**Hand-over after the customer visit: 9 g analog micro servo**

The customer makes small drives and moulded parts and supplies model-aircraft kit makers. Their kits need a servo to move control surfaces. It must drop into trays already in production and take the horns already in the box. It is a cheap product, bought by the handful, at 200,000 a year.

**Performance**
- About 9 g complete.
- 4.8 to 6 V from the receiver, at most 3.9 W when stalled.
- Working load 0.05 N m; stall at least 0.12 N m at 6 V.
- 60 degrees in 0.12 s or less, unloaded at 4.8 V.
- Command pulses of 0.6 to 2.4 ms every 20 ms, neutral at 1.5 ms. At least 80 degrees each way, returning within 2 degrees.

**Fits**
- Tray cut-out 23.5 x 12.5 mm, with two 2 mm screw holes 28 mm apart on its long centre line. The output axis is 8.6 mm inboard of one hole.
- At most 36 mm long, 18.5 mm below the tray's top face and 12 mm above it.
- Horns: 20-tooth spline, 3.9 mm over the teeth and 3.42 mm at the roots, with a 1.7 mm self-tapping screw. Rods hook in 7 to 18 mm from the axis.
- Three-way receiver plug, 2.54 mm pitch, on at least 180 mm of lead.

**Use**
- Builders push the horn on by hand: allow 40 N.
- It should survive a short jam at 6 V with the rod in any horn hole.
- It must run free from dry winter air to 70% humidity, and survive days of wetter storage. It need not be waterproof.

**Their shop**
Toolroom, presses, moulding, turning, board assembly, winding and packing in house; platers, spring makers, die cutters, foundries and catalogue suppliers nearby.

## Design

## What the tray and the rod demand

The tray fixes the plan. The case is 23 x 12.2 mm at its upper seam and grows by draft to 23.17 x 12.37 at the lower one, which still passes the 23.5 x 12.5 cut-out. With 1.1 mm walls, 20.8 x 10.0 mm is left inside. The output axis lies 14 - 8.6 = 5.4 mm from the middle.

Three load cases count:
- **Working:** 0.05 N m.
- **Jam:** full stall torque. On a 7 mm horn, 0.14 N m pulls with 20 N.
- **Fitting the horn:** 40 N straight down the shaft.

## Motor and ratio

A brushed 10 mm motor gives 0.88 mN m at stall on 6 V and turns at 26,000 rpm on 4.8 V. Four plastic meshes pass about 66%, the bridge and wires 95%.

- Torque needs a ratio of at least 0.12 / (0.00088 x 0.66 x 0.95) = 217.
- Speed allows at most 26,000 / 83 rpm = 313.

The train is 47/9 x 38/9 x 28/8 x 23/7 = 254. It gives 0.14 N m at stall, and 615 deg/s before drag, about 595 after it. Stall power is 6 V x 0.65 A = 3.9 W.

## Fitting it all into 20.8 x 10 mm

| Choice | Taken | Alternative | Why the alternative loses |
|---|---|---|---|
| Motor | Upright, 8 mm over its flats | Lying along the case | The 9 mm sensor under the output leaves 11.3 mm of length; the can is 12 mm long, and would need a crown gear |
| Reduction | Four stages | Three of 6.3:1 | A 7:44 last pair with a 9.4 mm wheel needs module 0.20, not 0.36, and raises tooth stress 1.8 times |
| Angle sensor | Potentiometer under the output, keyed to it | Beside it, through a gear | The extra mesh puts its backlash between output and reading |
| Case | Cover, body, cap | Tub and lid | The deck between motor and gears needs access from both sides, or becomes a third piece anyway |

The gears stack on two axes 5.7 mm apart. Gears 1 and 3 spin on a 1.2 mm steel pin; gear 2 spins on the potentiometer's 1.35 mm shaft, below the output gear. The largest wheel is 9.44 mm across in the 10 mm room. Only the output gear and gear 3's pinion, on its pin, rise above the label deck, so a teardrop turret covers them.

## Teeth in a jam

The tooth force is torque over working radius, and the root stress is F / (width x module x 0.4).

| Wheel | Force at stall | Root stress |
|---|---|---|
| Gear 2 | 3.3 N | 3.3 / (1.0 x 0.24 x 0.4) = 34 MPa |
| Gear 3 | 10.7 N | 10.7 / (1.6 x 0.305 x 0.4) = 55 MPa |
| Output | 32 N | 32 / (2.9 x 0.36 x 0.4) = 77 MPa |

Gear 3 and the output gear therefore get glass-filled nylon. Gears 1 and 2 are plain nylon, which yields at about 45 MPa once conditioned. Gear 2's pinion also takes the 10.7 N, at up to 55 MPa, so gear 2 must be glass-filled too; the model doesn't have that yet. Plain nylon swells by about 0.7% in room air. Over 5.7 mm centres that is 0.04 mm, all the room the mesh has. Those two gears are moulded 0.7% under size and conditioned before gauging.

## Output shaft, stops and the push on the horn

The output gear, journal and horn spline are one piece. Its 3.9 mm journal runs in a 3.95 mm bore in the cover. A ring on the turret lengthens that bore's straight part from 0.7 to 1.1 mm. Below, the gear is pressed on the potentiometer's shaft: a round fit steadies it, and a flat at the tip turns the sensor.

A push runs through that shaft's collar and the potentiometer's body into two posts of the cap. They overlap the body by about 2.6 mm² together, so 40 N gives 15 MPa, well inside the 40 or so of ABS.

Commands end at 90 degrees. A lug meets ribs in the turret at 95, before the potentiometer's 100. At stall the lug presses with 37 N on 1.07 mm², or 35 MPa. That is close to what ABS takes, so lug and ribs must grow taller unless they pass a stall test.

## Pieces at 200,000 a year

| Piece | Material | Process | What it asks of the shape |
|---|---|---|---|
| Cover, body, cap | ABS | Injection moulded | 0.5 degree draft, walls about 1.1 mm |
| Motor pinion | Acetal | Injection moulded | Hub above the teeth to take the press fit |
| Gears 1, 2 | PA6; gear 2 must become PA6-GF30 | Injection moulded, conditioned | Cavities for the dry size; gate in a pocket |
| Gear 3 | PA6-GF30 | Injection moulded | Gate in a pocket |
| Output gear | PA6-GF30 | Injection moulded | Cored from below; parted at the wheel's top |
| Board | FR4 | Etched and reflowed | Narrowed to 6.1 mm between the cap's posts |
| Label | PET film | Die cut | Rounded corners |

Bought: motor, potentiometer with a shaft of hardened stainless steel, 1.2 x 10 pin, four 1 x 18 thread-forming screws, plug and wire.

## Board and lead

The board lies under the potentiometer and is soldered to its three pins. A small controller times the pulse and reads the potentiometer as a divider, so the track's resistance tolerance drops out. A quartz crystal keeps its clock; it takes 2 x 1.6 mm of a board with 88 mm² a side. The 1.8 A bridge has ample room over 0.65 A, and some over twice that on reversal. When the output has stalled for half a second, the controller halves the motor's drive until the output moves again. Two wires run along the floor to the motor's tags.

The lead leaves on edge through a slot in the cap. A tongue on the body squeezes its three 1 mm wires by 0.4 mm in all, as strain relief.

## Assembly and service

1. Press the pinion on the motor and glue the motor into the body from below.
2. Slide gear 1 sideways under the pinion's hub, then press the pin through it.
3. Solder board, potentiometer, lead and motor wires outside the case; insert them from below, with a dab of glue on the potentiometer, and connect the motor.
4. Fit the cap. With the work standing on it, add gear 2, gear 3 and the output gear.
5. Grease, fit the cover, drive the screws from below and apply the label.

The same four screws open the case. The output gear, gear 3 and gear 2 then pull off upward; gear 1 comes out only after its pressed pin. The motor and the potentiometer are glued and stay.

## Check against the brief

- **Mass, about 9 g:** missed by about 1 g on paper, and to be weighed. The budget comes to 9 g before the lead's 0.6 m of wire, which adds about 1 g. Motor, potentiometer and plug take 4.2 g. Will the customer take 10 g with the lead?
- **Stall torque:** met, 0.14 N m at 6 V.
- **Working load, 0.05 N m:** the motor meets it, at 36% of stall on 6 V and 45% on 4.8 V; the teeth's fatigue at up to 27 MPa is to be tested. The potentiometer's steel shaft sees at most 240 MPa with a 7 mm horn, twice the 120 estimated for a brass one, and its life is to be tested.
- **Speed:** 60 degrees take 0.10 s at full speed; whether the motor's run-up fits in the other 0.02 is to be worked out.
- **Stall power:** not surely met. The motor alone may take 3.9 W, no margin, and the logic adds 0.03; the motor's order must cap its stall current at 0.64 A.
- **Travel:** met, 90 degrees each way.
- **Return within 2 degrees:** not shown yet, and to be tested. Backlash is estimated at 1.3 degrees. The quartz crystal drifts by about 0.01%, which adds only 0.015 at neutral and leaves 0.7 for the controller's dead band and the potentiometer's error, both still to be set. A clock without it drifts by 1% and would add 1.5, 2.8 together.
- **Tray:** sizes met. 32 mm long, 16.4 below and 10.8 above; side play is only 0.13 mm in total. The lead leaves at one end, where the cut-out has 0.33 mm to spare, so that end must go in first with the servo tilted; to be tested in the customer's trays.
- **Horn, screw, plug and lead:** met; 200 mm of lead.
- **Horn push, 40 N:** met in cap and gear, 15 MPa on the posts and about 50 MPa where the shaft's tip bears in the glass-filled output gear, which takes about 100. The potentiometer's maker must confirm that its body carries the push.
- **Jam at 6 V:** the shaft meets it on paper in every horn hole, gear 2's pinion not until it is glass-filled; the motor's heat is to be tested. A brass potentiometer shaft would bend to an estimated 290 MPa with a 10 mm horn and 330 with a 7 mm one, against a yield of 300. The shaft is therefore of hardened stainless steel: twice as stiff as brass, it draws at most 2 x 330 = 660 MPa against a yield above 1000, but costs more. There is no clutch, and a long jam at full drive would overheat the motor. Halving the drive after half a second quarters the heat, from 3.9 to 1 W, and leaves 0.07 N m at 6 V and 0.056 at 4.8 V, still over the working load. Whether that is soon and far enough is to be tested, as holding force goes with it.
- **Humidity:** to be tested at 70%. Dry winter air can open the mesh of gears 1 and 2 by up to 0.04 mm; their contact is worked out only for 0.02, and must be for the rest. Days in nearly saturated air tighten the first two meshes until they dry; whether the teeth survive that is to be tested.
- **Cheap at 200,000 a year:** not costed. The gear fits need a 0.02 mm band, closer than ordinary moulding holds, so the moulds must prove it on first articles.

Gear 2's change of material and the customer's answer on mass hold up release: a lighter case, which the model doesn't have, means other moulds.

design.py (build123d, millimetres) builds the pieces and their assembly, and ends with product, the parts list, where each made piece names the folder of its shop programs. Its other words: bodies: what moves as one, the first standing still; joins: how the copies of a body hold; joints: a tree, each at 0 in the pose drawn; stops: copies that meet at the end of a range; couples: gears, screws, belts and cables; cables: drawn only; order: each copy with the way it comes from, and how far; show: about six seconds of the product at work; yearly: how many are made in a year; spec: the ratings, loads, sizes and flows of such a product; drives: what moves each axis; tolerances: datums, sizes and fits that matter, by piece.

FILE: design.py
"""9 g analog micro servo: three-part case, four-stage plastic gear train, potentiometer feedback."""
from collections import namedtuple
from math import acos, cos, degrees, hypot, pi, radians, sin, tan

from build123d import *


# Case. Heights count from the bottom face; the output end is +x.
CASE_L, CASE_W, CORNER_R = 23, 12.2, 0.4  # at the upper seam
WALL, CROWN = 1.1, 1  # the crown is the cover's wall over the gears
DRAFT = 0.5
LOWER_SEAM, UPPER_SEAM, LABEL_DECK, TURRET_TOP, SHAFT_TIP = 5, 15, 20.5, 24.4, 27.2
EDGE_R, BLEND_R, SEAM_BREAK = 0.25, 0.2, 0.1
TAB_SPAN, TAB_Z, TAB_T, TAB_R = 32, 16.4, 1.4, 0.9
TAB_HOLE_D, TAB_HOLE_PITCH = 2, 28  # 9 g servo mount: two plain holes beside a 23.5 x 12.5 cut-out
TURRET_R, NOSE_R = 6, 3.25
RING_D, RING_H = 5.8, 0.4
BUMP_D, BUMP_H = 2.2, 0.25
DIMPLE_AT, DIMPLE_D, DIMPLE_H = (1.3, 2.4), 1.4, 0.3
RELIEF_R, RELIEF_H, RELIEF_RAMP = 1, 0.9, 0.4
LABEL_X, LABEL_L, LABEL_W, LABEL_T, LABEL_R = -7.3, 6, 10.2, 0.1, 0.6
SPREAD = 2 * (UPPER_SEAM - LOWER_SEAM) * tan(radians(DRAFT))  # the lower seam is wider by the draft
GEAR_DECK = UPPER_SEAM - WALL  # underside of the body's deck
CEILING, ROOF = LABEL_DECK - CROWN, TURRET_TOP - CROWN

# Shafts
OUTPUT_X, PIN_CENTRES = 5.4, 5.7
MOTOR_CENTRES = 5.1
PIN_X = OUTPUT_X - PIN_CENTRES
MOTOR_X = PIN_X - MOTOR_CENTRES

# Case screws, posts, lips and ribs
SCREW_X, SCREW_Y, SCREW_D, SCREW_L, SCREW_POINT = 10.1, 4.7, 1, 18, 0.8
SCREW_HEAD_D, SCREW_HEAD_H = 1.9, 0.83
SCREW_HOLE_D, PILOT_D, PILOT_DEPTH = 1.2, 0.8, 4.6
POST_R, POST_FOOT_R, POST_FOOT_TOP = 1.45, 1.9, 1.8
RIB_T, RIB_REACH, END_RIB_REACH, MOTOR_RIB_Y, MOTOR_RIB_H = 1.2, 1.2, 1, 1.4, 2.8
LIP_T, LIP_H, SIDE_LIP_L, SIDE_LIP_X, END_LIP_L = 0.8, 0.6, 5, 5.6, 5
SEAM_PLAY, LEAD_IN = 0.04, 0.3
SEAT_H, SEAT_POCKET_D, SEAT_POCKET_AT = 2, 1.7, (0.65, 4)
ROOM_R, FLOOR_R = 0.28, 0.25
LEDGE_X, LEDGE_R = 7, 4.85
POT_POST_W, POT_POST_Y = 1.6, 3.3
GEAR_PAD_D, GEAR_PAD_H = 2.4, 0.2
PIN_BOSS_D, PIN_SEAT_TOP = 2.4, 24
STOP_R, STOP_T = 2.85, 1.6

# Gear train 47/9 x 38/9 x 28/8 x 23/7 = 254:1, greased, from precision moulds
# The centres lie 0.025 (output) to 0.04 (motor) over the tight mesh. Contact ratios are 1.31, 1.25, 1.18 and 1.16,
# and stay over 1 with all plays taken up and the centres 0.02 further apart.
Teeth = namedtuple("Teeth", "count module shift outside root width")
MOTOR_PINION, WHEEL_1 = Teeth(9, 0.185, 0.55, 2.2, 1.4, 1.2), Teeth(47, 0.185, -1.14, 8.68, 7.86, 0.8)
PINION_1, WHEEL_2 = Teeth(9, 0.24, 0.55, 2.86, 1.84, 1.6), Teeth(38, 0.24, -0.47, 9.44, 8.4, 1)
PINION_2, WHEEL_3 = Teeth(8, 0.305, 0.85, 3.4, 2.1, 2.1), Teeth(28, 0.305, -0.19, 9.18, 7.86, 1.6)
PINION_3, OUTPUT_WHEEL = Teeth(7, 0.36, 0.75, 3.6, 2.06, 3.4), Teeth(23, 0.36, 0.14, 9.22, 7.66, 2.9)
PRESSURE_ANGLE = 20
PIN_D, PIN_L, PIN_Z, PIN_PRESS = 1.2, 10, 13.7, 0.02
RUNNING_PLAY, LOCATING_PLAY, KEY_PRESS, BORE_LEAD_IN = 0.03, 0.01, 0.01, 0.2
FIT_BAND = 0.02  # of the train's bores, seats and journal
NYLON_SWELL = 0.007  # gears 1 and 2 are moulded this much under size, and conditioned to the damp of room air before they are gauged and fitted
END_PLAY, FACE_GAP = 0.1, 0.3  # along the shafts: a gear's thrust face meets before its wheel touches anything
GATE_AT, GATE_POCKET_D, GATE_POCKET_H = 2.9, 1.4, 0.3
PINION_Z, PINION_BORE, PINION_GRIP, PINION_CHAMFER = 15.05, 0.98, 1.7, 0.1
PINION_HUB_D, PINION_HUB_H = 3.4, 1.1
GEAR_1_Z = UPPER_SEAM + GEAR_PAD_H
GEAR_2_Z = GEAR_1_Z + WHEEL_1.width + FACE_GAP
GEAR_3_Z = GEAR_1_Z + WHEEL_1.width + PINION_1.width
OUTPUT_Z = GEAR_2_Z + WHEEL_2.width + PINION_2.width + END_PLAY
STOP_Z = OUTPUT_Z + OUTPUT_WHEEL.width + FACE_GAP

# Output gear
TRAVEL, STOP_ANGLE = 90, 95  # each way from neutral: what a pulse can command, and where the lug meets its stops
JOURNAL_D, JOURNAL_PLAY, TIP_R = 3.9, 0.05, 0.4
SPLINE_TEETH, SPLINE_CORNERS, SPLINE_R = 20, (2.05, 1.66), 0.1  # 20-tooth horn spline, 3.9 over its lands and 3.42 at the roots
HORN_PILOT_D, HORN_PILOT_DEPTH = 1.45, 4  # for a 1.7 self-tapping horn screw
COLLAR_D, LUG_W, LUG_R = 5.4, 1.6, 4.7
HUB_D, RIM_BORE, WEB_T = 3.2, 5.6, 1.1
CRUSH_R, CRUSH_H, CRUSH_Y = 0.15, 0.05, 0.3

# Motor, size M10
MOTOR_D, MOTOR_FLATS, MOTOR_L, MOTOR_PLAY, MOTOR_SEAT_D = 10, 8, 12, 0.05, 10.3
MOTOR_NOSE_D, MOTOR_NOSE_H, MOTOR_TAIL_D, MOTOR_TAIL_H, MOTOR_TAIL_GAP = 4, 0.6, 3.4, 0.5, 0.2
MOTOR_SHAFT_D = 1
MOTOR_TAG, MOTOR_TAG_Y = (1, 0.2, 0.6), 3.4

# Potentiometer for board mounting
POT_D, POT_H, POT_BUSH_D, POT_RIVET_D, POT_RIVET_H = 9, 3.5, 2.2, 2.4, 0.3
POT_SHAFT_D, POT_SHAFT_TOP, POT_FLAT, POT_COLLAR_D, POT_COLLAR_H = 1.35, 22.2, 1.05, 2.1, 0.3
POT_FLAT_L, POT_FLAT_GAP = 1, 0.1  # the flat lies at the tip; its step stays this far under the step in the output gear
POT_FLAT_Z = POT_SHAFT_TOP - POT_FLAT_L
POT_PEG_D, POT_PEG_H, POT_PEG_Y, POT_PLAY = 1, 0.8, 3.2, 0.1
POT_LEG_X, POT_LEG_PITCH, POT_LEG_T, POT_LEG_W, POT_PIN_W, POT_PIN_L = 3.5, 1.6, 0.25, 0.9, 0.45, 1.5

# Control board and its holes
BOARD_X0, BOARD_X1, BOARD_W, BOARD_T, BOARD_Z = -1.2, 10.25, 9.8, 0.8, 6.5
BOARD_NECK_X, BOARD_NECK_W, BOARD_R, BOARD_PLAY = 4.35, 6.1, 0.5, 0.2
BOARD_RIB_X = -0.75
WIRE_ROW_X, WIRE_PITCH = -0.15, 1.6
LEAD_HOLE_D, WIRE_HOLE_D, POT_HOLE_D, WIRE_D = 0.6, 0.5, 0.7, 0.6
RIB_TOP = BOARD_Z - BOARD_PLAY

# Lead: three wires on edge, black at the bottom
LEAD_D, LEAD_Z, SLOT_W = 1, 1.6, 1.05
LEAD_PINCH = 0.4  # the body's tongue squeezes the three wires by this much, as their strain relief
LEAD_DROOP, LEAD_STRAIGHT, LEAD_TURN_R = 0.7, 19, 4
COIL_X, COIL_Y, COIL_R, COIL_STEP = 10, 26, 6, 1.2
PLUG_X, PLUG_Y = 4, 7.9
PLUG_L, PLUG_W, PLUG_T, PLUG_PITCH, PLUG_SOCKET = 14, 7.9, 2.6, 2.54, 1  # JR servo plug
SLOT_Z0 = LEAD_Z - LEAD_D / 2
SLOT_Z1 = SLOT_Z0 + 3 * LEAD_D - LEAD_PINCH

ON = (Align.CENTER, Align.CENTER, Align.MIN)
UNDER = (Align.CENTER, Align.CENTER, Align.MAX)


def level(z):
    return Plane.XY.offset(z)


def mirrored(x, y):
    return [(i * x, j * y) for i in (1, -1) for j in (1, -1)]


SCREWS = mirrored(SCREW_X, SCREW_Y)


def drafted(sketch, height):
    """Prisms of the sketch whose sides lean in by the draft, away from the sketch."""
    prisms = []
    for face in sketch.faces():
        with BuildPart() as prism:
            extrude(face, abs(height), dir=(0, 0, height))
            sides = [f for f in prism.faces() if abs(f.normal_at().Z) < 0.5]
            draft(sides, Plane(origin=face.center(), z_dir=(0, 0, height)), DRAFT)
        prisms.append(prism.part)
    return prisms


def room(sketch, height):
    """A drafted hollow whose floor, away from the sketch, is rounded all about."""
    prism = drafted(sketch, height)[0]
    return prism.solid().fillet(FLOOR_R, prism.edges().group_by(Axis.Z)[-1 if height > 0 else 0])


def case_outline(z, spread=0):
    with BuildSketch(level(z)) as outline:
        RectangleRounded(CASE_L + spread, CASE_W + spread, CORNER_R)
    return outline.sketch


def corner_blocks(z, r):
    """The four corners of the case, each rounded with r about its screw."""
    size = 4 * POST_FOOT_R
    with BuildSketch(level(z)) as blocks:
        with Locations(mirrored(SCREW_X - r + size / 2, SCREW_Y - r + size / 2)):
            RectangleRounded(size, size, r)
    return blocks.sketch


def room_outline(z, spread=0, post_r=POST_R):
    """The inside of the case, between its walls and screw posts."""
    with BuildSketch(level(z)) as outline:
        Rectangle(CASE_L + spread - 2 * WALL, CASE_W + spread - 2 * WALL)
        add(corner_blocks(0, post_r), mode=Mode.SUBTRACT)
        x, y = CASE_L / 2 - WALL + spread / 2, CASE_W / 2 - WALL + spread / 2
        fillet([v for v in outline.vertices() if abs(v.X) > x - 0.01 or abs(v.Y) > y - 0.01], ROOM_R)
    return outline.sketch


def teardrop(z, inset=0):
    """The turret: a circle about the output and one about the gear pin, joined by tangents."""
    big, small = TURRET_R - inset, NOSE_R - inset
    flank = acos((small - big) / PIN_CENTRES)
    wide = [(OUTPUT_X + big * cos(flank), side * big * sin(flank)) for side in (1, -1)]
    nose = [(PIN_X + small * cos(flank), side * small * sin(flank)) for side in (1, -1)]
    with BuildSketch(level(z)) as outline:
        with BuildLine():
            ThreePointArc(wide[1], (OUTPUT_X + big, 0), wide[0])
            Line(wide[0], nose[0])
            ThreePointArc(nose[0], (PIN_X - small, 0), nose[1])
            Line(nose[1], wide[1])
        make_face()
    return outline.sketch


def gear_outline(teeth, z=0, gap_toward_pin=False):
    """Involute teeth whose roots are one arc from flank to flank; a tooth points to +x, or a gap to -x."""
    count, module, shift, outside, root, _ = teeth
    pressure, pitch = radians(PRESSURE_ANGLE), 2 * pi / count
    base, thickness = module * count / 2 * cos(pressure), module * (pi / 2 + 2 * shift * tan(pressure))
    involute = lambda angle: tan(angle) - angle
    slope = lambda r: acos(min(base / r, 1))
    half = lambda r: thickness / (module * count) + involute(pressure) - involute(slope(r))
    root_r = 0
    for _ in range(30):  # the arc grows until it touches both flanks
        root_r = base * (pitch / 2 - half(root / 2 + root_r))
    foot = hypot(base, max(base * tan(slope(root / 2 + root_r)) - root_r, 0))
    radii = [foot + (outside / 2 - foot) * (k / 4) ** 1.5 for k in range(5)]
    polar = lambda r, angle: (r * cos(angle), r * sin(angle))
    middle = pi + pitch / 2 if gap_toward_pin else 0
    rising = [polar(r, middle - half(r)) for r in radii]
    falling = [polar(r, middle + half(r)) for r in reversed(radii)]
    with BuildSketch(level(z)) as outline:
        with BuildLine(mode=Mode.PRIVATE) as tooth:
            Spline(rising)
            ThreePointArc(rising[-1], polar(outside / 2, middle), falling[0])
            Spline(falling)
            ThreePointArc(falling[-1], polar(root / 2, middle + pitch / 2), polar(foot, middle + pitch - half(foot)))
        make_face([edge.rotate(Axis.Z, degrees(k * pitch)) for k in range(count) for edge in tooth.edges()])
    return outline.sketch


def flatted_shaft(z, tight=0):
    """The D section of the potentiometer shaft."""
    with BuildSketch(level(z)) as section:
        Circle((POT_SHAFT_D - tight) / 2)
        with Locations((POT_SHAFT_D / 2 - POT_FLAT + tight / 2, 0)):
            Rectangle(POT_SHAFT_D, 2 * POT_SHAFT_D, align=(Align.MAX, Align.CENTER), mode=Mode.SUBTRACT)
    return section.sketch


def motor_seat(z):
    """A shallow hollow in each side wall gives the motor its play"""
    with BuildSketch(level(z)) as seat:
        with Locations((MOTOR_X, 0)):
            Circle(MOTOR_SEAT_D / 2)
            Rectangle(MOTOR_FLATS / 2, 2 * MOTOR_SEAT_D, mode=Mode.INTERSECT)
    return seat.sketch


def lead_slot(x):
    """It widens all the way up, and flares between the ribs' tops to lead the wires in."""
    throat = SLOT_W / 2 + (RIB_TOP - SLOT_Z0) * tan(radians(DRAFT))
    side = [(SLOT_W / 2, SLOT_Z0), (throat, RIB_TOP - 2 * LEAD_IN), (throat + LEAD_IN, RIB_TOP)]
    with BuildSketch(Plane.YZ.offset(x)) as slot:
        Polygon(*side, *[(-y, z) for y, z in reversed(side)], align=None)
    return slot.sketch


def circles_at(edges, z, d):
    """The round edges of diameter d at height z."""
    return [e for e in edges.filter_by(GeomType.CIRCLE) if abs(e.center().Z - z) < 0.001 and abs(2 * e.radius - d) < 0.001]


def make_top_cover():
    with BuildPart() as tabs:
        with BuildSketch(level(TAB_Z), mode=Mode.PRIVATE) as plate:
            RectangleRounded(TAB_SPAN, CASE_W, TAB_R)
        add(drafted(plate.sketch, TAB_T))
        fillet(tabs.edges().group_by(Axis.Z)[-1], EDGE_R)
        with Locations((TAB_HOLE_PITCH / 2, 0, TAB_Z), (-TAB_HOLE_PITCH / 2, 0, TAB_Z)):
            Cylinder(TAB_HOLE_D / 2, TAB_T, align=ON, mode=Mode.SUBTRACT)
    turret_foot = LABEL_DECK - WALL / 2
    with BuildPart() as blend:
        # Round the turret's foot; it runs out at the deck's rounded edges
        with BuildSketch(level(LABEL_DECK)):
            Circle(CASE_L)
        extrude(amount=-WALL)
        add(drafted(teardrop(turret_foot), TURRET_TOP - turret_foot))
        fillet(blend.faces().filter_by(Plane.XY).sort_by(Axis.Z)[1].inner_wires()[0].edges(), BLEND_R)
        with Locations((0, 0, LABEL_DECK - EDGE_R)):
            Box(CASE_L - 2.5 * EDGE_R, CASE_W - 2.5 * EDGE_R, WALL, align=ON, mode=Mode.INTERSECT)
    with BuildPart() as cover:
        add(drafted(case_outline(TAB_Z), LABEL_DECK - TAB_Z))
        fillet(cover.edges().group_by(Axis.Z)[-1], EDGE_R)
        extrude(case_outline(UPPER_SEAM), TAB_Z - UPPER_SEAM)
        add(tabs.part)
        # Blends at the tabs' roots
        with BuildSketch(Plane.XZ):
            with Locations([(side * CASE_L / 2, TAB_Z + TAB_T) for side in (1, -1)]):
                Rectangle(1.8 * BLEND_R, 1.8 * BLEND_R)
            with Locations([(side * (CASE_L / 2 + 0.9 * BLEND_R), TAB_Z + TAB_T + 0.9 * BLEND_R) for side in (1, -1)]):
                Circle(BLEND_R, mode=Mode.SUBTRACT)
        extrude(amount=CASE_W / 2 - 1.1 * CORNER_R, both=True)
        add(drafted(teardrop(turret_foot), TURRET_TOP - turret_foot))
        fillet(cover.edges().group_by(Axis.Z)[-1], EDGE_R)
        add(blend.part)
        with Locations((OUTPUT_X, 0, TURRET_TOP)):
            Cylinder(RING_D / 2, RING_H, align=ON)
        fillet(circles_at(cover.edges(), TURRET_TOP + RING_H, RING_D), EDGE_R)
        fillet(circles_at(cover.edges(), TURRET_TOP, RING_D), BLEND_R / 2)
        with Locations((PIN_X, 0, TURRET_TOP)):
            Cylinder(BUMP_D / 2, BUMP_H, align=ON)
        fillet(circles_at(cover.edges(), TURRET_TOP + BUMP_H, BUMP_D), 0.8 * BUMP_H)
        with Locations((*DIMPLE_AT, TURRET_TOP)):
            Cylinder(DIMPLE_D / 2, DIMPLE_H, align=UNDER, mode=Mode.SUBTRACT)

        # Gear room
        add(room(room_outline(UPPER_SEAM), CEILING - UPPER_SEAM), mode=Mode.SUBTRACT)
        turret_mouth = CEILING - FLOOR_R  # it opens through the ceiling's rounded edge
        add(room(teardrop(turret_mouth, WALL), ROOF - turret_mouth), mode=Mode.SUBTRACT)
        # Two ribs stop the output gear's lug
        with BuildSketch(level(STOP_Z)):
            for side in (1, -1):
                with Locations(Location((OUTPUT_X, 0), side * STOP_ANGLE)):
                    with Locations((STOP_R, side * (LUG_W + STOP_T) / 2)):
                        Rectangle(TURRET_R - WALL - STOP_R, STOP_T, align=(Align.MIN, Align.CENTER))
        extrude(amount=ROOF - STOP_Z)
        # Upper seat of the gear pin
        boss_z = GEAR_3_Z + WHEEL_3.width + PINION_3.width + END_PLAY
        with Locations((PIN_X, 0, boss_z)):
            Cylinder(PIN_BOSS_D / 2, ROOF - boss_z, align=ON)
            Cylinder((PIN_D + LOCATING_PLAY) / 2, PIN_SEAT_TOP - boss_z, align=ON, mode=Mode.SUBTRACT)
        chamfer(circles_at(cover.edges(), boss_z, PIN_D + LOCATING_PLAY), BORE_LEAD_IN)
        # Plain bearing of the output shaft
        with Locations((OUTPUT_X, 0, ROOF)):
            Cylinder((JOURNAL_D + JOURNAL_PLAY) / 2, CROWN + RING_H, align=ON, mode=Mode.SUBTRACT)
        chamfer(circles_at(cover.edges(), ROOF, JOURNAL_D + JOURNAL_PLAY), LEAD_IN)
        # Pilot holes of the case screws
        with BuildSketch(level(UPPER_SEAM)):
            with Locations(SCREWS):
                Circle(PILOT_D / 2)
        extrude(amount=PILOT_DEPTH, mode=Mode.SUBTRACT)
        chamfer(circles_at(cover.edges(), UPPER_SEAM, PILOT_D), BORE_LEAD_IN)
    return cover.part


def make_middle_body():
    seat_z, ledge_z = GEAR_DECK - SEAT_H, BOARD_Z + BOARD_T + BOARD_PLAY
    cross_wall_x = MOTOR_X + MOTOR_FLATS / 2 + MOTOR_PLAY
    end_x, side_y = CASE_L / 2 - WALL, CASE_W / 2 - WALL
    from_left = (Align.MIN, Align.CENTER)
    with BuildPart() as body:
        add(drafted(case_outline(LOWER_SEAM, SPREAD), UPPER_SEAM - LOWER_SEAM))
        chamfer(body.edges().group_by(Axis.Z)[-1], SEAM_BREAK)
        add(room(room_outline(LOWER_SEAM, SPREAD), GEAR_DECK - LOWER_SEAM), mode=Mode.SUBTRACT)
        add(drafted(motor_seat(LOWER_SEAM), GEAR_DECK - LOWER_SEAM), mode=Mode.SUBTRACT)

        # Potentiometer seat, whose cross wall keys the motor and carries the gear pin
        with BuildSketch(level(seat_z)):
            with Locations((cross_wall_x, 0)):
                Rectangle(end_x + WALL / 2 - cross_wall_x, CASE_W - WALL, align=from_left)
            with Locations((OUTPUT_X, 0)):
                Circle((POT_D + POT_PLAY) / 2, mode=Mode.SUBTRACT)
            with Locations(SEAT_POCKET_AT, (SEAT_POCKET_AT[0], -SEAT_POCKET_AT[1])):
                Circle(SEAT_POCKET_D / 2, mode=Mode.SUBTRACT)
        extrude(amount=SEAT_H)
        chamfer(circles_at(body.edges(), seat_z, POT_D + POT_PLAY), LEAD_IN)
        # Ledges over the board's four corners
        with BuildSketch(level(seat_z), mode=Mode.PRIVATE) as ledges:
            with Locations((LEDGE_X, 0)):
                Rectangle(end_x + WALL / 2 - LEDGE_X, CASE_W - WALL, align=from_left)
            with Locations((OUTPUT_X, 0)):
                Circle(LEDGE_R, mode=Mode.SUBTRACT)
            with Locations([(cross_wall_x, side * (side_y - RIB_REACH / 4)) for side in (1, -1)]):
                Rectangle(RIB_T, 1.5 * RIB_REACH, align=from_left)
        add(drafted(ledges.sketch, ledge_z - seat_z))
        # Two ribs bear on the motor's outer flat
        rib_x = MOTOR_X - MOTOR_FLATS / 2 - MOTOR_PLAY
        with BuildSketch(Plane.XZ.offset(MOTOR_RIB_Y), Plane.XZ.offset(-MOTOR_RIB_Y)):
            rib_z, wall_x = GEAR_DECK - MOTOR_RIB_H, -end_x - WALL / 2
            Polygon((wall_x, rib_z), (rib_x - LEAD_IN, rib_z), (rib_x, rib_z + 2 * LEAD_IN), (rib_x, GEAR_DECK), (wall_x, GEAR_DECK), align=None)
        extrude(amount=RIB_T / 2, both=True)

        # Lips that locate the cover
        with BuildSketch(level(UPPER_SEAM)):
            with Locations(mirrored(SIDE_LIP_X, side_y - SEAM_PLAY - LIP_T / 2)):
                Rectangle(SIDE_LIP_L, LIP_T)
            with Locations([(side * (end_x - SEAM_PLAY - LIP_T / 2), 0) for side in (1, -1)]):
                Rectangle(LIP_T, END_LIP_L)
        extrude(amount=LIP_H)
        lip_tops = body.edges().group_by(Axis.Z)[-1]
        chamfer([e for e in lip_tops if abs(e.center().X) > end_x - LIP_T / 4 or abs(e.center().Y) > side_y - LIP_T / 4], LEAD_IN)
        # Thrust pad and blind seat of the gear pin, which the cover's seat traps from above
        with Locations((PIN_X, 0, UPPER_SEAM)):
            Cylinder(GEAR_PAD_D / 2, GEAR_PAD_H, align=ON)
        with Locations((PIN_X, 0, PIN_Z)):
            Cylinder((PIN_D - PIN_PRESS) / 2, GEAR_1_Z - PIN_Z, align=ON, mode=Mode.SUBTRACT)
        chamfer(circles_at(body.edges(), GEAR_1_Z, PIN_D - PIN_PRESS), BORE_LEAD_IN)
        # Deck holes for the motor's nose and the potentiometer's bush and pegs
        nose_hole, bush_hole, peg_hole = MOTOR_NOSE_D + LOCATING_PLAY, POT_BUSH_D + LOCATING_PLAY, POT_PEG_D + POT_PLAY
        with BuildSketch(level(GEAR_DECK)):
            with Locations((MOTOR_X, 0)):
                Circle(nose_hole / 2)
            with Locations((OUTPUT_X, 0)):
                Circle(bush_hole / 2)
            with Locations((OUTPUT_X, POT_PEG_Y), (OUTPUT_X, -POT_PEG_Y)):
                Circle(peg_hole / 2)
        extrude(amount=WALL, mode=Mode.SUBTRACT)
        chamfer([e for d in (nose_hole, bush_hole, peg_hole) for e in circles_at(body.edges(), GEAR_DECK, d)], BORE_LEAD_IN)
        # Screw holes, drafted from both ends
        half = (UPPER_SEAM - LOWER_SEAM) / 2
        mouth_r = SCREW_HOLE_D / 2 + half * tan(radians(DRAFT))
        with Locations([(x, y, LOWER_SEAM + half) for x, y in SCREWS]):
            Cone(SCREW_HOLE_D / 2, mouth_r, half, align=ON, mode=Mode.SUBTRACT)
            Cone(mouth_r, SCREW_HOLE_D / 2, half, align=UNDER, mode=Mode.SUBTRACT)
        # A tongue enters the cap's slot and pinches the lead
        with Locations(((CASE_L + SPREAD - WALL) / 2, 0, SLOT_Z1)):
            Box(WALL, SLOT_W - SEAM_PLAY, LOWER_SEAM - SLOT_Z1, align=ON)
    return body.part


def make_bottom_cap():
    slope = 2 * tan(radians(DRAFT))
    end_x, side_y = (CASE_L + SPREAD) / 2 - WALL, (CASE_W + SPREAD) / 2 - WALL
    with BuildPart() as ribs:
        # They enter the body and stand close under the board; the lead's slot parts the one at the output end
        with BuildSketch(level(WALL), mode=Mode.PRIVATE) as feet:
            with Locations([(BOARD_RIB_X, side * (side_y - RIB_REACH / 4)) for side in (1, -1)]):
                Rectangle(RIB_T, 1.5 * RIB_REACH)
            for side, width in ((-1, RIB_T), (1, SLOT_W + 2 * RIB_T)):
                with Locations((side * (end_x - END_RIB_REACH / 4), 0)):
                    Rectangle(1.5 * END_RIB_REACH, width)
        add(drafted(feet.sketch, RIB_TOP - WALL))
    with BuildPart() as spigot:
        with Locations((0, 0, LOWER_SEAM)):
            Box(2 * (end_x - SEAM_PLAY), 2 * (side_y - SEAM_PLAY), RIB_TOP - LOWER_SEAM, align=ON)
        chamfer(spigot.edges().group_by(Axis.Z)[-1], LEAD_IN)
        Box(CASE_L, CASE_W, LOWER_SEAM, align=ON)
        add(ribs.part, mode=Mode.INTERSECT)
    with BuildPart() as posts:
        # Two posts pass beside the board and stand under the potentiometer: they take a push on the horn
        with BuildSketch(level(WALL), mode=Mode.PRIVATE) as feet:
            with Locations([(OUTPUT_X, side * (POT_POST_Y + side_y) / 2) for side in (1, -1)]):
                Rectangle(POT_POST_W, side_y - POT_POST_Y)
        add(drafted(feet.sketch, GEAR_DECK - POT_H - WALL))
        chamfer(posts.edges().group_by(Axis.Z)[-1].filter_by(lambda e: abs(e.center().Y) > side_y - LEAD_IN), LEAD_IN)
        with BuildSketch(level(WALL), mode=Mode.PRIVATE) as ties:
            with Locations([(OUTPUT_X, side * side_y) for side in (1, -1)]):
                Rectangle(POT_POST_W, WALL)
        add(drafted(ties.sketch, LOWER_SEAM - WALL))
    with BuildPart() as cap:
        add(drafted(case_outline(LOWER_SEAM, SPREAD), -LOWER_SEAM))
        chamfer(cap.edges().group_by(Axis.Z)[-1], SEAM_BREAK)
        # Corner reliefs for the screw heads
        extrude(corner_blocks(0, RELIEF_R), RELIEF_H, mode=Mode.SUBTRACT)
        chamfer([e for e in cap.edges().group_by(Axis.Z)[0] if e.length < CASE_W / 4], RELIEF_RAMP)
        chamfer([e for e in cap.edges().group_by(Axis.Z)[0] if e.length > CASE_W / 4], SEAM_BREAK)
        add(drafted(room_outline(LOWER_SEAM, SPREAD), POST_FOOT_TOP - LOWER_SEAM), mode=Mode.SUBTRACT)
        foot_spread = SPREAD - slope * (LOWER_SEAM - POST_FOOT_TOP)
        add(room(room_outline(POST_FOOT_TOP, foot_spread, POST_FOOT_R), WALL - POST_FOOT_TOP), mode=Mode.SUBTRACT)
        add(drafted(motor_seat(LOWER_SEAM), POST_FOOT_TOP - FLOOR_R - LOWER_SEAM), mode=Mode.SUBTRACT)
        add([spigot.part, posts.part])
        # A pad stands close under the motor's rear bearing
        with Locations((MOTOR_X, 0, WALL)):
            Cylinder(MOTOR_TAIL_D / 2, GEAR_DECK - MOTOR_L - MOTOR_TAIL_H - MOTOR_TAIL_GAP - WALL, align=ON)
        # Slot for the lead
        extrude(lead_slot(end_x - WALL), 3 * WALL, mode=Mode.SUBTRACT)
        with BuildSketch():
            with Locations(SCREWS):
                Circle(SCREW_HOLE_D / 2)
        extrude(amount=LOWER_SEAM, mode=Mode.SUBTRACT)
    return cap.part


def compound_gear(wheel, pinion, shaft_d, gap_toward_pin=False):
    with BuildPart() as gear:
        extrude(gear_outline(wheel, 0, gap_toward_pin), wheel.width)
        extrude(gear_outline(pinion, wheel.width, gap_toward_pin), pinion.width)
        Cylinder((shaft_d + RUNNING_PLAY) / 2, wheel.width + pinion.width, align=ON, mode=Mode.SUBTRACT)
        chamfer(circles_at(gear.edges(), 0, shaft_d + RUNNING_PLAY), BORE_LEAD_IN)
        # A pocket keeps the gate's vestige off the gear below; on an odd pinion the weld line then lies in a tooth
        with Locations((-GATE_AT, 0)):
            Cylinder(GATE_POCKET_D / 2, GATE_POCKET_H, align=ON, mode=Mode.SUBTRACT)
    return gear.part


def make_gear_1():
    return compound_gear(WHEEL_1, PINION_1, PIN_D)


def make_gear_2():
    return compound_gear(WHEEL_2, PINION_2, POT_SHAFT_D, gap_toward_pin=True)


def make_gear_3():
    return compound_gear(WHEEL_3, PINION_3, PIN_D)


def make_output_gear():
    collar_top, spline_foot, tip = ROOF - END_PLAY - OUTPUT_Z, TURRET_TOP + RING_H - OUTPUT_Z, SHAFT_TIP - OUTPUT_Z
    with BuildPart() as gear:
        extrude(gear_outline(OUTPUT_WHEEL), OUTPUT_WHEEL.width)
        # Thrust collar with the stop lug
        with BuildSketch(level(OUTPUT_WHEEL.width)):
            Circle(LUG_R)
            Rectangle(LUG_R, LUG_W, align=(Align.MIN, Align.CENTER), mode=Mode.INTERSECT)
            Circle(COLLAR_D / 2)
        extrude(amount=collar_top - OUTPUT_WHEEL.width)
        Cylinder(JOURNAL_D / 2, tip, align=ON)
        fillet(circles_at(gear.edges(), collar_top, JOURNAL_D), FLOOR_R)
        fillet(circles_at(gear.edges(), tip, JOURNAL_D), TIP_R)
        # Horn spline: grooves with round roots, which leave lands of the shaft's full size
        with BuildSketch(mode=Mode.PRIVATE) as star:
            Polygon(*[Vector(SPLINE_CORNERS[k % 2], 0).rotate(Axis.Z, k * 180 / SPLINE_TEETH) for k in range(2 * SPLINE_TEETH)], align=None)
            fillet(star.vertices().filter_by(lambda v: hypot(v.X, v.Y) < JOURNAL_D / 2), SPLINE_R)
        with BuildSketch(level(spline_foot)):
            Circle(JOURNAL_D)
            add(star.sketch, mode=Mode.SUBTRACT)
        extrude(amount=tip - spline_foot, mode=Mode.SUBTRACT)
        with Locations((0, 0, tip)):
            Cylinder(HORN_PILOT_D / 2, HORN_PILOT_DEPTH, align=UNDER, mode=Mode.SUBTRACT)
        # Cored from below, round a hub that is keyed on the potentiometer shaft
        with BuildSketch():
            Circle(RIM_BORE / 2)
            Circle(HUB_D / 2, mode=Mode.SUBTRACT)
        extrude(amount=OUTPUT_WHEEL.width - WEB_T, mode=Mode.SUBTRACT)
        fillet([e for d in (RIM_BORE, HUB_D) for e in circles_at(gear.edges(), OUTPUT_WHEEL.width - WEB_T, d)], FLOOR_R)
        # Two crush ribs bear on the shaft's flat and take up the play of moulding
        with BuildSketch():
            add(flatted_shaft(0, KEY_PRESS))
            with Locations([(POT_SHAFT_D / 2 - POT_FLAT + CRUSH_H - CRUSH_R, side * CRUSH_Y) for side in (1, -1)]):
                Circle(CRUSH_R, mode=Mode.SUBTRACT)
        extrude(amount=POT_SHAFT_TOP - OUTPUT_Z, mode=Mode.SUBTRACT)
        # Below the flat the bore is round and steadies the gear against tilting; a cone leads the shaft's tip on
        bore_r, round_depth = (POT_SHAFT_D - KEY_PRESS) / 2, POT_FLAT_Z + POT_FLAT_GAP - OUTPUT_Z
        Cylinder(bore_r, round_depth, align=ON, mode=Mode.SUBTRACT)
        with Locations((0, 0, round_depth)):
            Cone(bore_r, 0, bore_r, align=ON, mode=Mode.SUBTRACT)
        Cone(POT_SHAFT_D / 2 + BORE_LEAD_IN, POT_SHAFT_D / 2 - 2 * BORE_LEAD_IN, 3 * BORE_LEAD_IN, align=ON, mode=Mode.SUBTRACT)
    return gear.part


def make_motor_pinion():
    # A hub over the teeth bears the press fit; the bore is blind, so that the shaft's end sets the height
    with BuildPart() as pinion:
        extrude(gear_outline(MOTOR_PINION), MOTOR_PINION.width)
        with Locations((0, 0, MOTOR_PINION.width)):
            Cylinder(PINION_HUB_D / 2, PINION_HUB_H, align=ON)
        Cylinder(PINION_BORE / 2, PINION_GRIP, align=ON, mode=Mode.SUBTRACT)
        chamfer(circles_at(pinion.edges(), 0, PINION_BORE), PINION_CHAMFER)
    return pinion.part


def make_label():
    with BuildPart() as label:
        with BuildSketch():
            RectangleRounded(LABEL_L, LABEL_W, LABEL_R)
        extrude(amount=LABEL_T)
    return label.part


LEAD_HOLES = [(WIRE_ROW_X, k * WIRE_PITCH) for k in (2, 1, 0)]  # ground, plus, signal
MOTOR_HOLES = [(WIRE_ROW_X, k * WIRE_PITCH) for k in (-1, -2)]
POT_HOLES = [(OUTPUT_X + POT_LEG_X, k * POT_LEG_PITCH) for k in (-1, 0, 1)]


def make_control_board():
    with BuildPart() as board:
        with BuildSketch() as outline:
            with Locations((BOARD_X0, 0)):
                Rectangle(BOARD_NECK_X - BOARD_X0, BOARD_W, align=(Align.MIN, Align.CENTER))
                Rectangle(BOARD_X1 - BOARD_X0, BOARD_NECK_W, align=(Align.MIN, Align.CENTER))
            fillet(outline.vertices().group_by(Axis.X)[1], BOARD_R)
            for holes, d in ((LEAD_HOLES, LEAD_HOLE_D), (MOTOR_HOLES, WIRE_HOLE_D), (POT_HOLES, POT_HOLE_D)):
                with Locations(holes):
                    Circle(d / 2, mode=Mode.SUBTRACT)
        extrude(amount=BOARD_T)
    return board.part


def make_motor():
    with BuildPart() as motor:
        with BuildSketch():
            Circle(MOTOR_D / 2)
            Rectangle(MOTOR_FLATS, MOTOR_D + 1, mode=Mode.INTERSECT)
        extrude(amount=-MOTOR_L)
        fillet(motor.edges().group_by(Axis.Z)[-1] + motor.edges().group_by(Axis.Z)[0], EDGE_R)
        Cylinder(MOTOR_NOSE_D / 2, MOTOR_NOSE_H, align=ON)
        with Locations((0, 0, -MOTOR_L)):
            Cylinder(MOTOR_TAIL_D / 2, MOTOR_TAIL_H, align=UNDER)
        with Locations((0, MOTOR_TAG_Y, -MOTOR_L), (0, -MOTOR_TAG_Y, -MOTOR_L)):
            Box(*MOTOR_TAG, align=UNDER)
        with Locations((0, 0, -MOTOR_L)):
            Cylinder((MOTOR_SHAFT_D + LOCATING_PLAY) / 2, MOTOR_L + MOTOR_NOSE_H, align=ON, mode=Mode.SUBTRACT)
    return motor.part


def make_motor_shaft():
    with BuildPart() as shaft:
        with Locations((0, 0, -MOTOR_L)):
            Cylinder(MOTOR_SHAFT_D / 2, MOTOR_L + PINION_Z + PINION_GRIP - GEAR_DECK, align=ON)
        chamfer(shaft.edges().group_by(Axis.Z)[-1], PINION_CHAMFER)
    return shaft.part


def make_potentiometer():
    bush_h, leg_l = GEAR_2_Z - POT_COLLAR_H - GEAR_DECK, GEAR_DECK - POT_H - BOARD_Z - BOARD_T
    with BuildPart() as pot:
        Cylinder(POT_D / 2, POT_H, align=UNDER)
        chamfer(pot.edges().filter_by(GeomType.CIRCLE), BORE_LEAD_IN)
        Cylinder(POT_BUSH_D / 2, bush_h, align=ON)
        with Locations((0, POT_PEG_Y), (0, -POT_PEG_Y)):
            Cylinder(POT_PEG_D / 2, POT_PEG_H, align=ON)
        with Locations((0, 0, -POT_H)):
            Cylinder(POT_RIVET_D / 2, POT_RIVET_H, align=UNDER)
        # Three stiff legs, whose shoulders stand on the board and whose pins pass through it
        with Locations([(POT_LEG_X, y, -POT_H) for _, y in POT_HOLES]):
            Box(POT_LEG_T, POT_LEG_W, leg_l, align=UNDER)
            Box(POT_LEG_T, POT_PIN_W, leg_l + POT_PIN_L, align=UNDER)
        with Locations((0, 0, -POT_H)):
            Cylinder((POT_SHAFT_D + LOCATING_PLAY) / 2, POT_H + bush_h, align=ON, mode=Mode.SUBTRACT)
    return pot.part


def make_potentiometer_shaft():
    with BuildPart() as shaft:
        # It is round where it enters the output gear, which bends it most, and flatted only at its tip
        extrude(flatted_shaft(POT_FLAT_Z - GEAR_DECK), POT_FLAT_L)
        chamfer(shaft.edges().group_by(Axis.Z)[-1], PINION_CHAMFER)
        with Locations((0, 0, -POT_H)):
            Cylinder(POT_SHAFT_D / 2, POT_H + POT_FLAT_Z - GEAR_DECK, align=ON)
        # Its collar carries the second gear, and passes a push on the horn to the bush
        with Locations((0, 0, GEAR_2_Z - GEAR_DECK)):
            Cylinder(POT_COLLAR_D / 2, POT_COLLAR_H, align=UNDER)
    return shaft.part


def make_gear_pin():
    with BuildPart() as pin:
        Cylinder(PIN_D / 2, PIN_L, align=ON)
        chamfer(pin.edges().filter_by(GeomType.CIRCLE), PIN_D / 10)
    return pin.part


def make_case_screw():
    with BuildPart() as screw:
        Cylinder(SCREW_HEAD_D / 2, SCREW_HEAD_H, align=ON)
        fillet(screw.edges().group_by(Axis.Z)[-1], SCREW_HEAD_H / 2)
        Cylinder(SCREW_D / 2, SCREW_L, align=UNDER)
        chamfer(screw.edges().group_by(Axis.Z)[0], SCREW_POINT, 0.4 * SCREW_D, reference=screw.faces().filter_by(GeomType.CYLINDER).sort_by(Axis.Z)[0])
        with BuildSketch(level(SCREW_HEAD_H)):
            Rectangle(SCREW_D, SCREW_D / 4)
            Rectangle(SCREW_D / 4, SCREW_D)
        extrude(amount=-0.6 * SCREW_HEAD_H, mode=Mode.SUBTRACT)
    return screw.part


def make_plug():
    """The wires enter at x = 0; the sockets face +x."""
    with BuildPart() as plug:
        Box(PLUG_L, PLUG_W, PLUG_T, align=(Align.MIN, Align.CENTER, Align.MIN))
        chamfer(plug.edges().filter_by(Axis.X).group_by(Axis.Z)[0], PLUG_T / 4)  # the key
        with BuildSketch(Plane.YZ.offset(PLUG_L)):
            with Locations([(k * PLUG_PITCH, PLUG_T / 2) for k in (-1, 0, 1)]):
                Rectangle(PLUG_SOCKET, PLUG_SOCKET)
        extrude(amount=-PLUG_L / 2, mode=Mode.SUBTRACT)
        with Locations([(PLUG_L / 2, k * PLUG_PITCH, PLUG_T) for k in (-1, 0, 1)]):
            Box(PLUG_L / 4, 1.5 * PLUG_SOCKET, PLUG_T / 6, align=UNDER, mode=Mode.SUBTRACT)  # latch windows
    return plug.part


def way(*points):
    return [["case", list(point), list(direction)] for point, direction in points]


def coil_point(quarter, hand, z):
    """A place on the coil, so many quarter turns out from its middle, on the arm that runs in (hand 1) or out (-1)."""
    r, angle = COIL_R + COIL_STEP * quarter / 2, (1 + hand - quarter) * pi / 2
    return (COIL_X + r * cos(angle), COIL_Y + r * sin(angle), z), (-hand * sin(angle), hand * cos(angle), 0)


def lead_wire(k, colour):
    """Wire k of the lead, from its hole in the board through the slot and round the coil to the plug."""
    x, y = LEAD_HOLES[k]
    z = LEAD_Z + k * LEAD_D
    pinched, lying, rise = z - k * LEAD_PINCH / 2, z - LEAD_DROOP, BOARD_Z - z
    aside, lean = (k - 1) * LEAD_D, radians(45)
    leaning = LEAD_D / 2 + k * LEAD_D * cos(lean)
    to_slot = Vector(CASE_L / 2 - 2 * WALL - x, -y).normalized()
    return {"d": LEAD_D, "finish": colour, "through": way(
        ((x, y, BOARD_Z), (0, 0, -1)),
        ((x + rise * to_slot.X, y + rise * to_slot.Y, z), to_slot),
        ((CASE_L / 2 - 2 * WALL, 0, pinched), (1, 0, 0)),
        ((CASE_L / 2, 0, pinched), (1, 0, 0)),
        ((LEAD_STRAIGHT, 0, lying), (1, 0, 0)),
        ((LEAD_STRAIGHT + LEAD_TURN_R + aside * sin(lean), LEAD_TURN_R, leaning), (0, 1, 0)),
        ((LEAD_STRAIGHT, 2 * LEAD_TURN_R + aside, LEAD_D / 2), (-1, 0, 0)),
        ((LEAD_STRAIGHT - LEAD_TURN_R + aside * sin(lean), 3 * LEAD_TURN_R, leaning), (0, 1, 0)),
        *[coil_point(quarter, 1, lying) for quarter in range(6, -1, -1)],
        ((COIL_X - COIL_R / 2, COIL_Y - COIL_R / 2, lying), (1, 0, 0)),
        ((COIL_X, COIL_Y, lying), (0, 1, 0)),
        ((COIL_X + COIL_R / 2, COIL_Y + COIL_R / 2, lying), (1, 0, 0)),
        *[coil_point(quarter, -1, lying) for quarter in range(6)],
        ((PLUG_X, PLUG_Y, PLUG_W / 2 + (k - 1) * PLUG_PITCH), (-1, 0, 0)))}


def motor_wire(hole, side, colour):
    """From its hole down to the floor, and under the motor to the tag on that side."""
    (x, y), tag_y = hole, side * MOTOR_TAG_Y
    z, bend = GEAR_DECK - MOTOR_L - MOTOR_TAG[2] + WIRE_D / 2, 3.5 * WIRE_D
    across = [((x, y + bend, z), (0, 1, 0)), ((x, tag_y - bend, z), (0, 1, 0))] if side > 0 else []
    return {"d": WIRE_D, "finish": colour, "through": way(
        ((x, y, BOARD_Z), (0, 0, -1)),
        ((x, y, z + bend), (0, 0, -1)),
        *across,
        ((x - bend, tag_y, z), (-1, 0, 0)),
        ((MOTOR_X + MOTOR_TAG[0] / 2, tag_y, z), (-1, 0, 0)))}

if __name__ == "__main__":
    screw = make_case_screw()
    assembly = Compound(children=[
        Location((0, 0, 0)) * make_middle_body(),  # Middle body-1
        Location((0, 0, 0)) * make_top_cover(),  # Top cover-1
        Location((0, 0, 0)) * make_bottom_cap(),  # Bottom cap-1
        Location((MOTOR_X, 0, GEAR_DECK)) * make_motor(),  # Motor-1
        Location((MOTOR_X, 0, GEAR_DECK)) * make_motor_shaft(),  # Motor shaft-1
        Location((MOTOR_X, 0, PINION_Z)) * make_motor_pinion(),  # Motor pinion-1
        Location((PIN_X, 0, PIN_Z)) * make_gear_pin(),  # Gear pin-1
        Location((PIN_X, 0, GEAR_1_Z)) * make_gear_1(),  # First gear-1
        Location((OUTPUT_X, 0, GEAR_2_Z)) * make_gear_2(),  # Second gear-1
        Location((PIN_X, 0, GEAR_3_Z)) * make_gear_3(),  # Third gear-1
        Location((OUTPUT_X, 0, OUTPUT_Z)) * make_output_gear(),  # Output gear-1
        Location((OUTPUT_X, 0, GEAR_DECK)) * make_potentiometer(),  # Potentiometer-1
        Location((OUTPUT_X, 0, GEAR_DECK)) * make_potentiometer_shaft(),  # Potentiometer shaft-1
        Location((0, 0, BOARD_Z)) * make_control_board(),  # Control board-1
        Location((LABEL_X, 0, LABEL_DECK)) * make_label(),  # Label-1
        Location((PLUG_X, PLUG_Y - PLUG_T / 2, PLUG_W / 2), (-90, 0, 180)) * make_plug(),  # Plug-1
        *[Location((x, y, RELIEF_H), (180, 0, 0)) * screw for x, y in SCREWS],  # Case screw
    ])

CASE_COLOUR = "#30404f plastic"
MOTOR = "brushed DC motor M10, 10 x 8 x 12, knurled shaft 1, varistor ring, 6 V, 26000 rpm at 4.8 V, stall 0.00088 N m at 0.65 A"
POT = f"servo potentiometer 9 mm, 5k 10% linear, 200 deg, D shaft 1.35 of hardened stainless steel with collar, flat {POT_FLAT_L} long, board pins"
UP, DOWN = [0, 0, 1], [0, 0, -1]
OVER, SHORT = [0, FIT_BAND], [-FIT_BAND, 0]

product = {
    "name": "9 g analog micro servo",
    "yearly": 200000,
    "pieces": {
        "Top cover": {"folder": "top_cover", "material": "ABS", "finish": CASE_COLOUR},
        "Middle body": {"folder": "middle_body", "material": "ABS", "finish": CASE_COLOUR},
        "Bottom cap": {"folder": "bottom_cap", "material": "ABS", "finish": CASE_COLOUR},
        "Motor pinion": {"folder": "motor_pinion", "material": "acetal (POM)", "finish": "white plastic"},
        "First gear": {"folder": "gear_1", "material": "PA6", "finish": "white plastic"},
        "Second gear": {"folder": "gear_2", "material": "PA6", "finish": "white plastic"},
        "Third gear": {"folder": "gear_3", "material": "PA6-GF30", "finish": "white plastic"},
        "Output gear": {"folder": "output_gear", "material": "PA6-GF30", "finish": "white plastic"},
        "Control board": {"folder": "control_board", "material": "FR4", "finish": "green plastic"},
        "Label": {"folder": "label", "material": "PET", "finish": "#f3efdc plastic"},
        "Motor": {"bought": MOTOR, "material": "steel", "finish": "zinc steel", "grams": 3.1},
        "Motor shaft": {"bought": MOTOR, "material": "steel", "finish": "steel", "grams": 0.09},
        "Potentiometer": {"bought": POT, "material": "PBT-GF30", "finish": "black plastic", "grams": 0.47},
        "Potentiometer shaft": {"bought": POT, "material": "steel", "finish": "steel", "grams": 0.13},
        "Gear pin": {"bought": f"ISO2338 {PIN_D}x{PIN_L}"},
        "Case screw": {"bought": f"TAPPING {SCREW_D}x{SCREW_L}"},
        "Plug": {"bought": "JR servo plug, 3 crimp sockets, 2.54 mm pitch, 3 A", "material": "PA6", "finish": "black plastic", "grams": 0.45},
    },
    "bodies": {
        "case": ["Middle body-1"],
        "output": ["Output gear-1", "Potentiometer shaft-1"],  # keyed by the flat and its crush ribs; the gear is shut in between shaft end and roof
        "third gear": ["Third gear-1"],
        "second gear": ["Second gear-1"],
        "first gear": ["First gear-1"],
        "rotor": ["Motor shaft-1", "Motor pinion-1"],
    },
    "joins": [
        ["Motor pinion-1", "Motor shaft-1", "press"],
        ["Gear pin-1", "Middle body-1", "press"],
        ["Potentiometer-1", "Middle body-1", "glue"],  # its pegs take the torque and the cap's posts a push; a dab of glue stills its play
        ["Control board-1", "Potentiometer-1", "solder"],
        ["Motor-1", "Middle body-1", "glue"],  # its flats take the torque
        ["Label-1", "Top cover-1", "glue"],
    ],
    # A running fit's band lies on its loose side, a press fit's on its tight side.
    "tolerances": {
        **{gear: {"features": [{"at": [0, 0, 1], "size": OVER}]} for gear in ("First gear", "Second gear", "Third gear")},
        "Motor pinion": {"features": [{"at": [0, 0, 1], "size": SHORT}]},
        "Output gear": {"features": [{"at": [JOURNAL_D / 2, 0, TURRET_TOP - OUTPUT_Z], "size": SHORT}]},
        "Top cover": {"features": [{"at": [x, 0, z], "size": OVER, "position": FIT_BAND} for x, z in ((OUTPUT_X, TURRET_TOP), (PIN_X, ROOF))]},
        "Middle body": {"features": [{"at": [x, 0, GEAR_DECK + WALL / 2], "size": band, "position": FIT_BAND}
                                     for x, band in ((MOTOR_X, OVER), (PIN_X, SHORT), (OUTPUT_X, OVER))]},
    },
    "joints": [
        {"name": "output", "type": "hinge", "on": "case", "moves": "output", "at": [OUTPUT_X, 0, TURRET_TOP], "axis": UP, "range": [-STOP_ANGLE, STOP_ANGLE]},
        {"name": "third gear", "type": "hinge", "on": "case", "moves": "third gear", "at": [PIN_X, 0, GEAR_3_Z], "axis": UP},
        # The second gear spins freely on the potentiometer's shaft, whose axis is fixed in the case
        {"name": "second gear", "type": "hinge", "on": "case", "moves": "second gear", "at": [OUTPUT_X, 0, GEAR_2_Z], "axis": UP},
        {"name": "first gear", "type": "hinge", "on": "case", "moves": "first gear", "at": [PIN_X, 0, GEAR_1_Z], "axis": UP},
        {"name": "rotor", "type": "hinge", "on": "case", "moves": "rotor", "at": [MOTOR_X, 0, GEAR_DECK], "axis": UP},
    ],
    "stops": [{"joint": "output", "at": end, "between": ["Output gear-1", "Top cover-1"]} for end in (-STOP_ANGLE, STOP_ANGLE)],
    "couples": [
        {"follows": "third gear", "drive": "output", "ratio": -OUTPUT_WHEEL.count / PINION_3.count, "between": ["Third gear-1", "Output gear-1"]},
        {"follows": "second gear", "drive": "third gear", "ratio": -WHEEL_3.count / PINION_2.count, "between": ["Second gear-1", "Third gear-1"]},
        {"follows": "first gear", "drive": "second gear", "ratio": -WHEEL_2.count / PINION_1.count, "between": ["First gear-1", "Second gear-1"]},
        {"follows": "rotor", "drive": "first gear", "ratio": -WHEEL_1.count / MOTOR_PINION.count, "between": ["Motor pinion-1", "First gear-1"]},
    ],
    # Peak at 6 V: 0.88 mN m x 254 x 0.66 for the gears x 0.95 for bridge and wires; rated: about a third of it.
    # Speed: 26000 rpm / 254, unloaded at 4.8 V, less the drag of the train.
    "drives": [{"joint": "output", "by": ["Motor-1", "Motor shaft-1"], "rated": 0.05, "peak": 0.14, "speed": 595, "brake": False}],
    # V+ rail: 4.8 to 6 V, 0.65 A at stall, from the receiver through the plug and the red and black wires to J1.
    # 3.3 V rail: under 5 mA from regulator U3, for controller U1, the logic of U2 and the potentiometer.
    # Command: a pulse of 0.6 to 2.4 ms every 20 ms, on the white wire to J1; no pulse commands more than TRAVEL.
    # Motor: H-bridge U2 (1.8 A), by two wires from M1, poled so that OUT1 high raises the wiper's voltage.
    # Potentiometer: a divider across the 3.3 V rail, read by U1; its pins are soldered into RV1.
    # Clock: quartz crystal Y1, 2 x 1.6 mm, at U1.
    # Stall: after 0.5 s without movement at full drive, U1 halves the drive until the output moves again.
    "cables": [
        lead_wire(0, "black plastic"), lead_wire(1, "#c8323c plastic"), lead_wire(2, "white plastic"),
        motor_wire(MOTOR_HOLES[0], 1, "red plastic"), motor_wire(MOTOR_HOLES[1], -1, "white plastic"),
    ],
    "order": [
        {"put": ["Middle body-1"]},
        {"group": "motor", "steps": [{"put": ["Motor-1", "Motor shaft-1"]}, {"put": ["Motor pinion-1"], "from": UP, "travel": 4}]},
        {"put": ["@motor"], "from": DOWN, "travel": 16},
        # The first gear slides in under the pinion's hub, and the pin is pressed home through it.
        {"put": ["First gear-1"], "path": [[1.2, 0, 0], [0, 0, 10]]},
        {"put": ["Gear pin-1"], "from": UP, "travel": 8},
        # Lead, motor wires and potentiometer are soldered to the board outside the case.
        {"group": "amplifier", "steps": [{"put": ["Control board-1"]}, {"put": ["Potentiometer-1", "Potentiometer shaft-1"], "from": UP, "travel": 4}]},
        # The motor's tags stand 3 mm out of the body, and take their wires there.
        {"put": ["@amplifier"], "from": DOWN, "travel": 20},
        {"put": ["Plug-1"], "from": UP, "travel": 5},
        # From here the work stands on its cap, whose posts back the potentiometer as the output gear is pressed on.
        {"put": ["Bottom cap-1"], "from": DOWN, "travel": 12},
        {"put": ["Second gear-1"], "from": UP, "travel": 10},
        {"put": ["Third gear-1"], "from": UP, "travel": 10},
        {"put": ["Output gear-1"], "from": UP, "travel": 10},
        {"put": ["Top cover-1"], "from": UP, "travel": 15},
        {"put": [f"Case screw-{n}" for n in (1, 2, 3, 4)], "from": DOWN, "travel": 22},
        {"put": ["Label-1"], "from": UP, "travel": 8},
    ],
    "show": [
        {"move": {"output": TRAVEL}, "seconds": 1.2},
        {"move": {"output": -TRAVEL}, "seconds": 2},
        {"move": {"output": TRAVEL / 2}, "seconds": 1.4},
        {"move": {"output": -TRAVEL / 2}, "seconds": 0.8},
        {"move": {"output": 0}, "seconds": 0.6},
    ],
    "spec": {"grams": 9, "volts": 6, "watts": 3.9, "size": [TAB_SPAN, None, SHAFT_TIP], "mates": [["Top cover-1", f"holes {TAB_HOLE_PITCH}"]],
             "loads": [{"joint": "output", "newton_metres": 0.05}]},
}
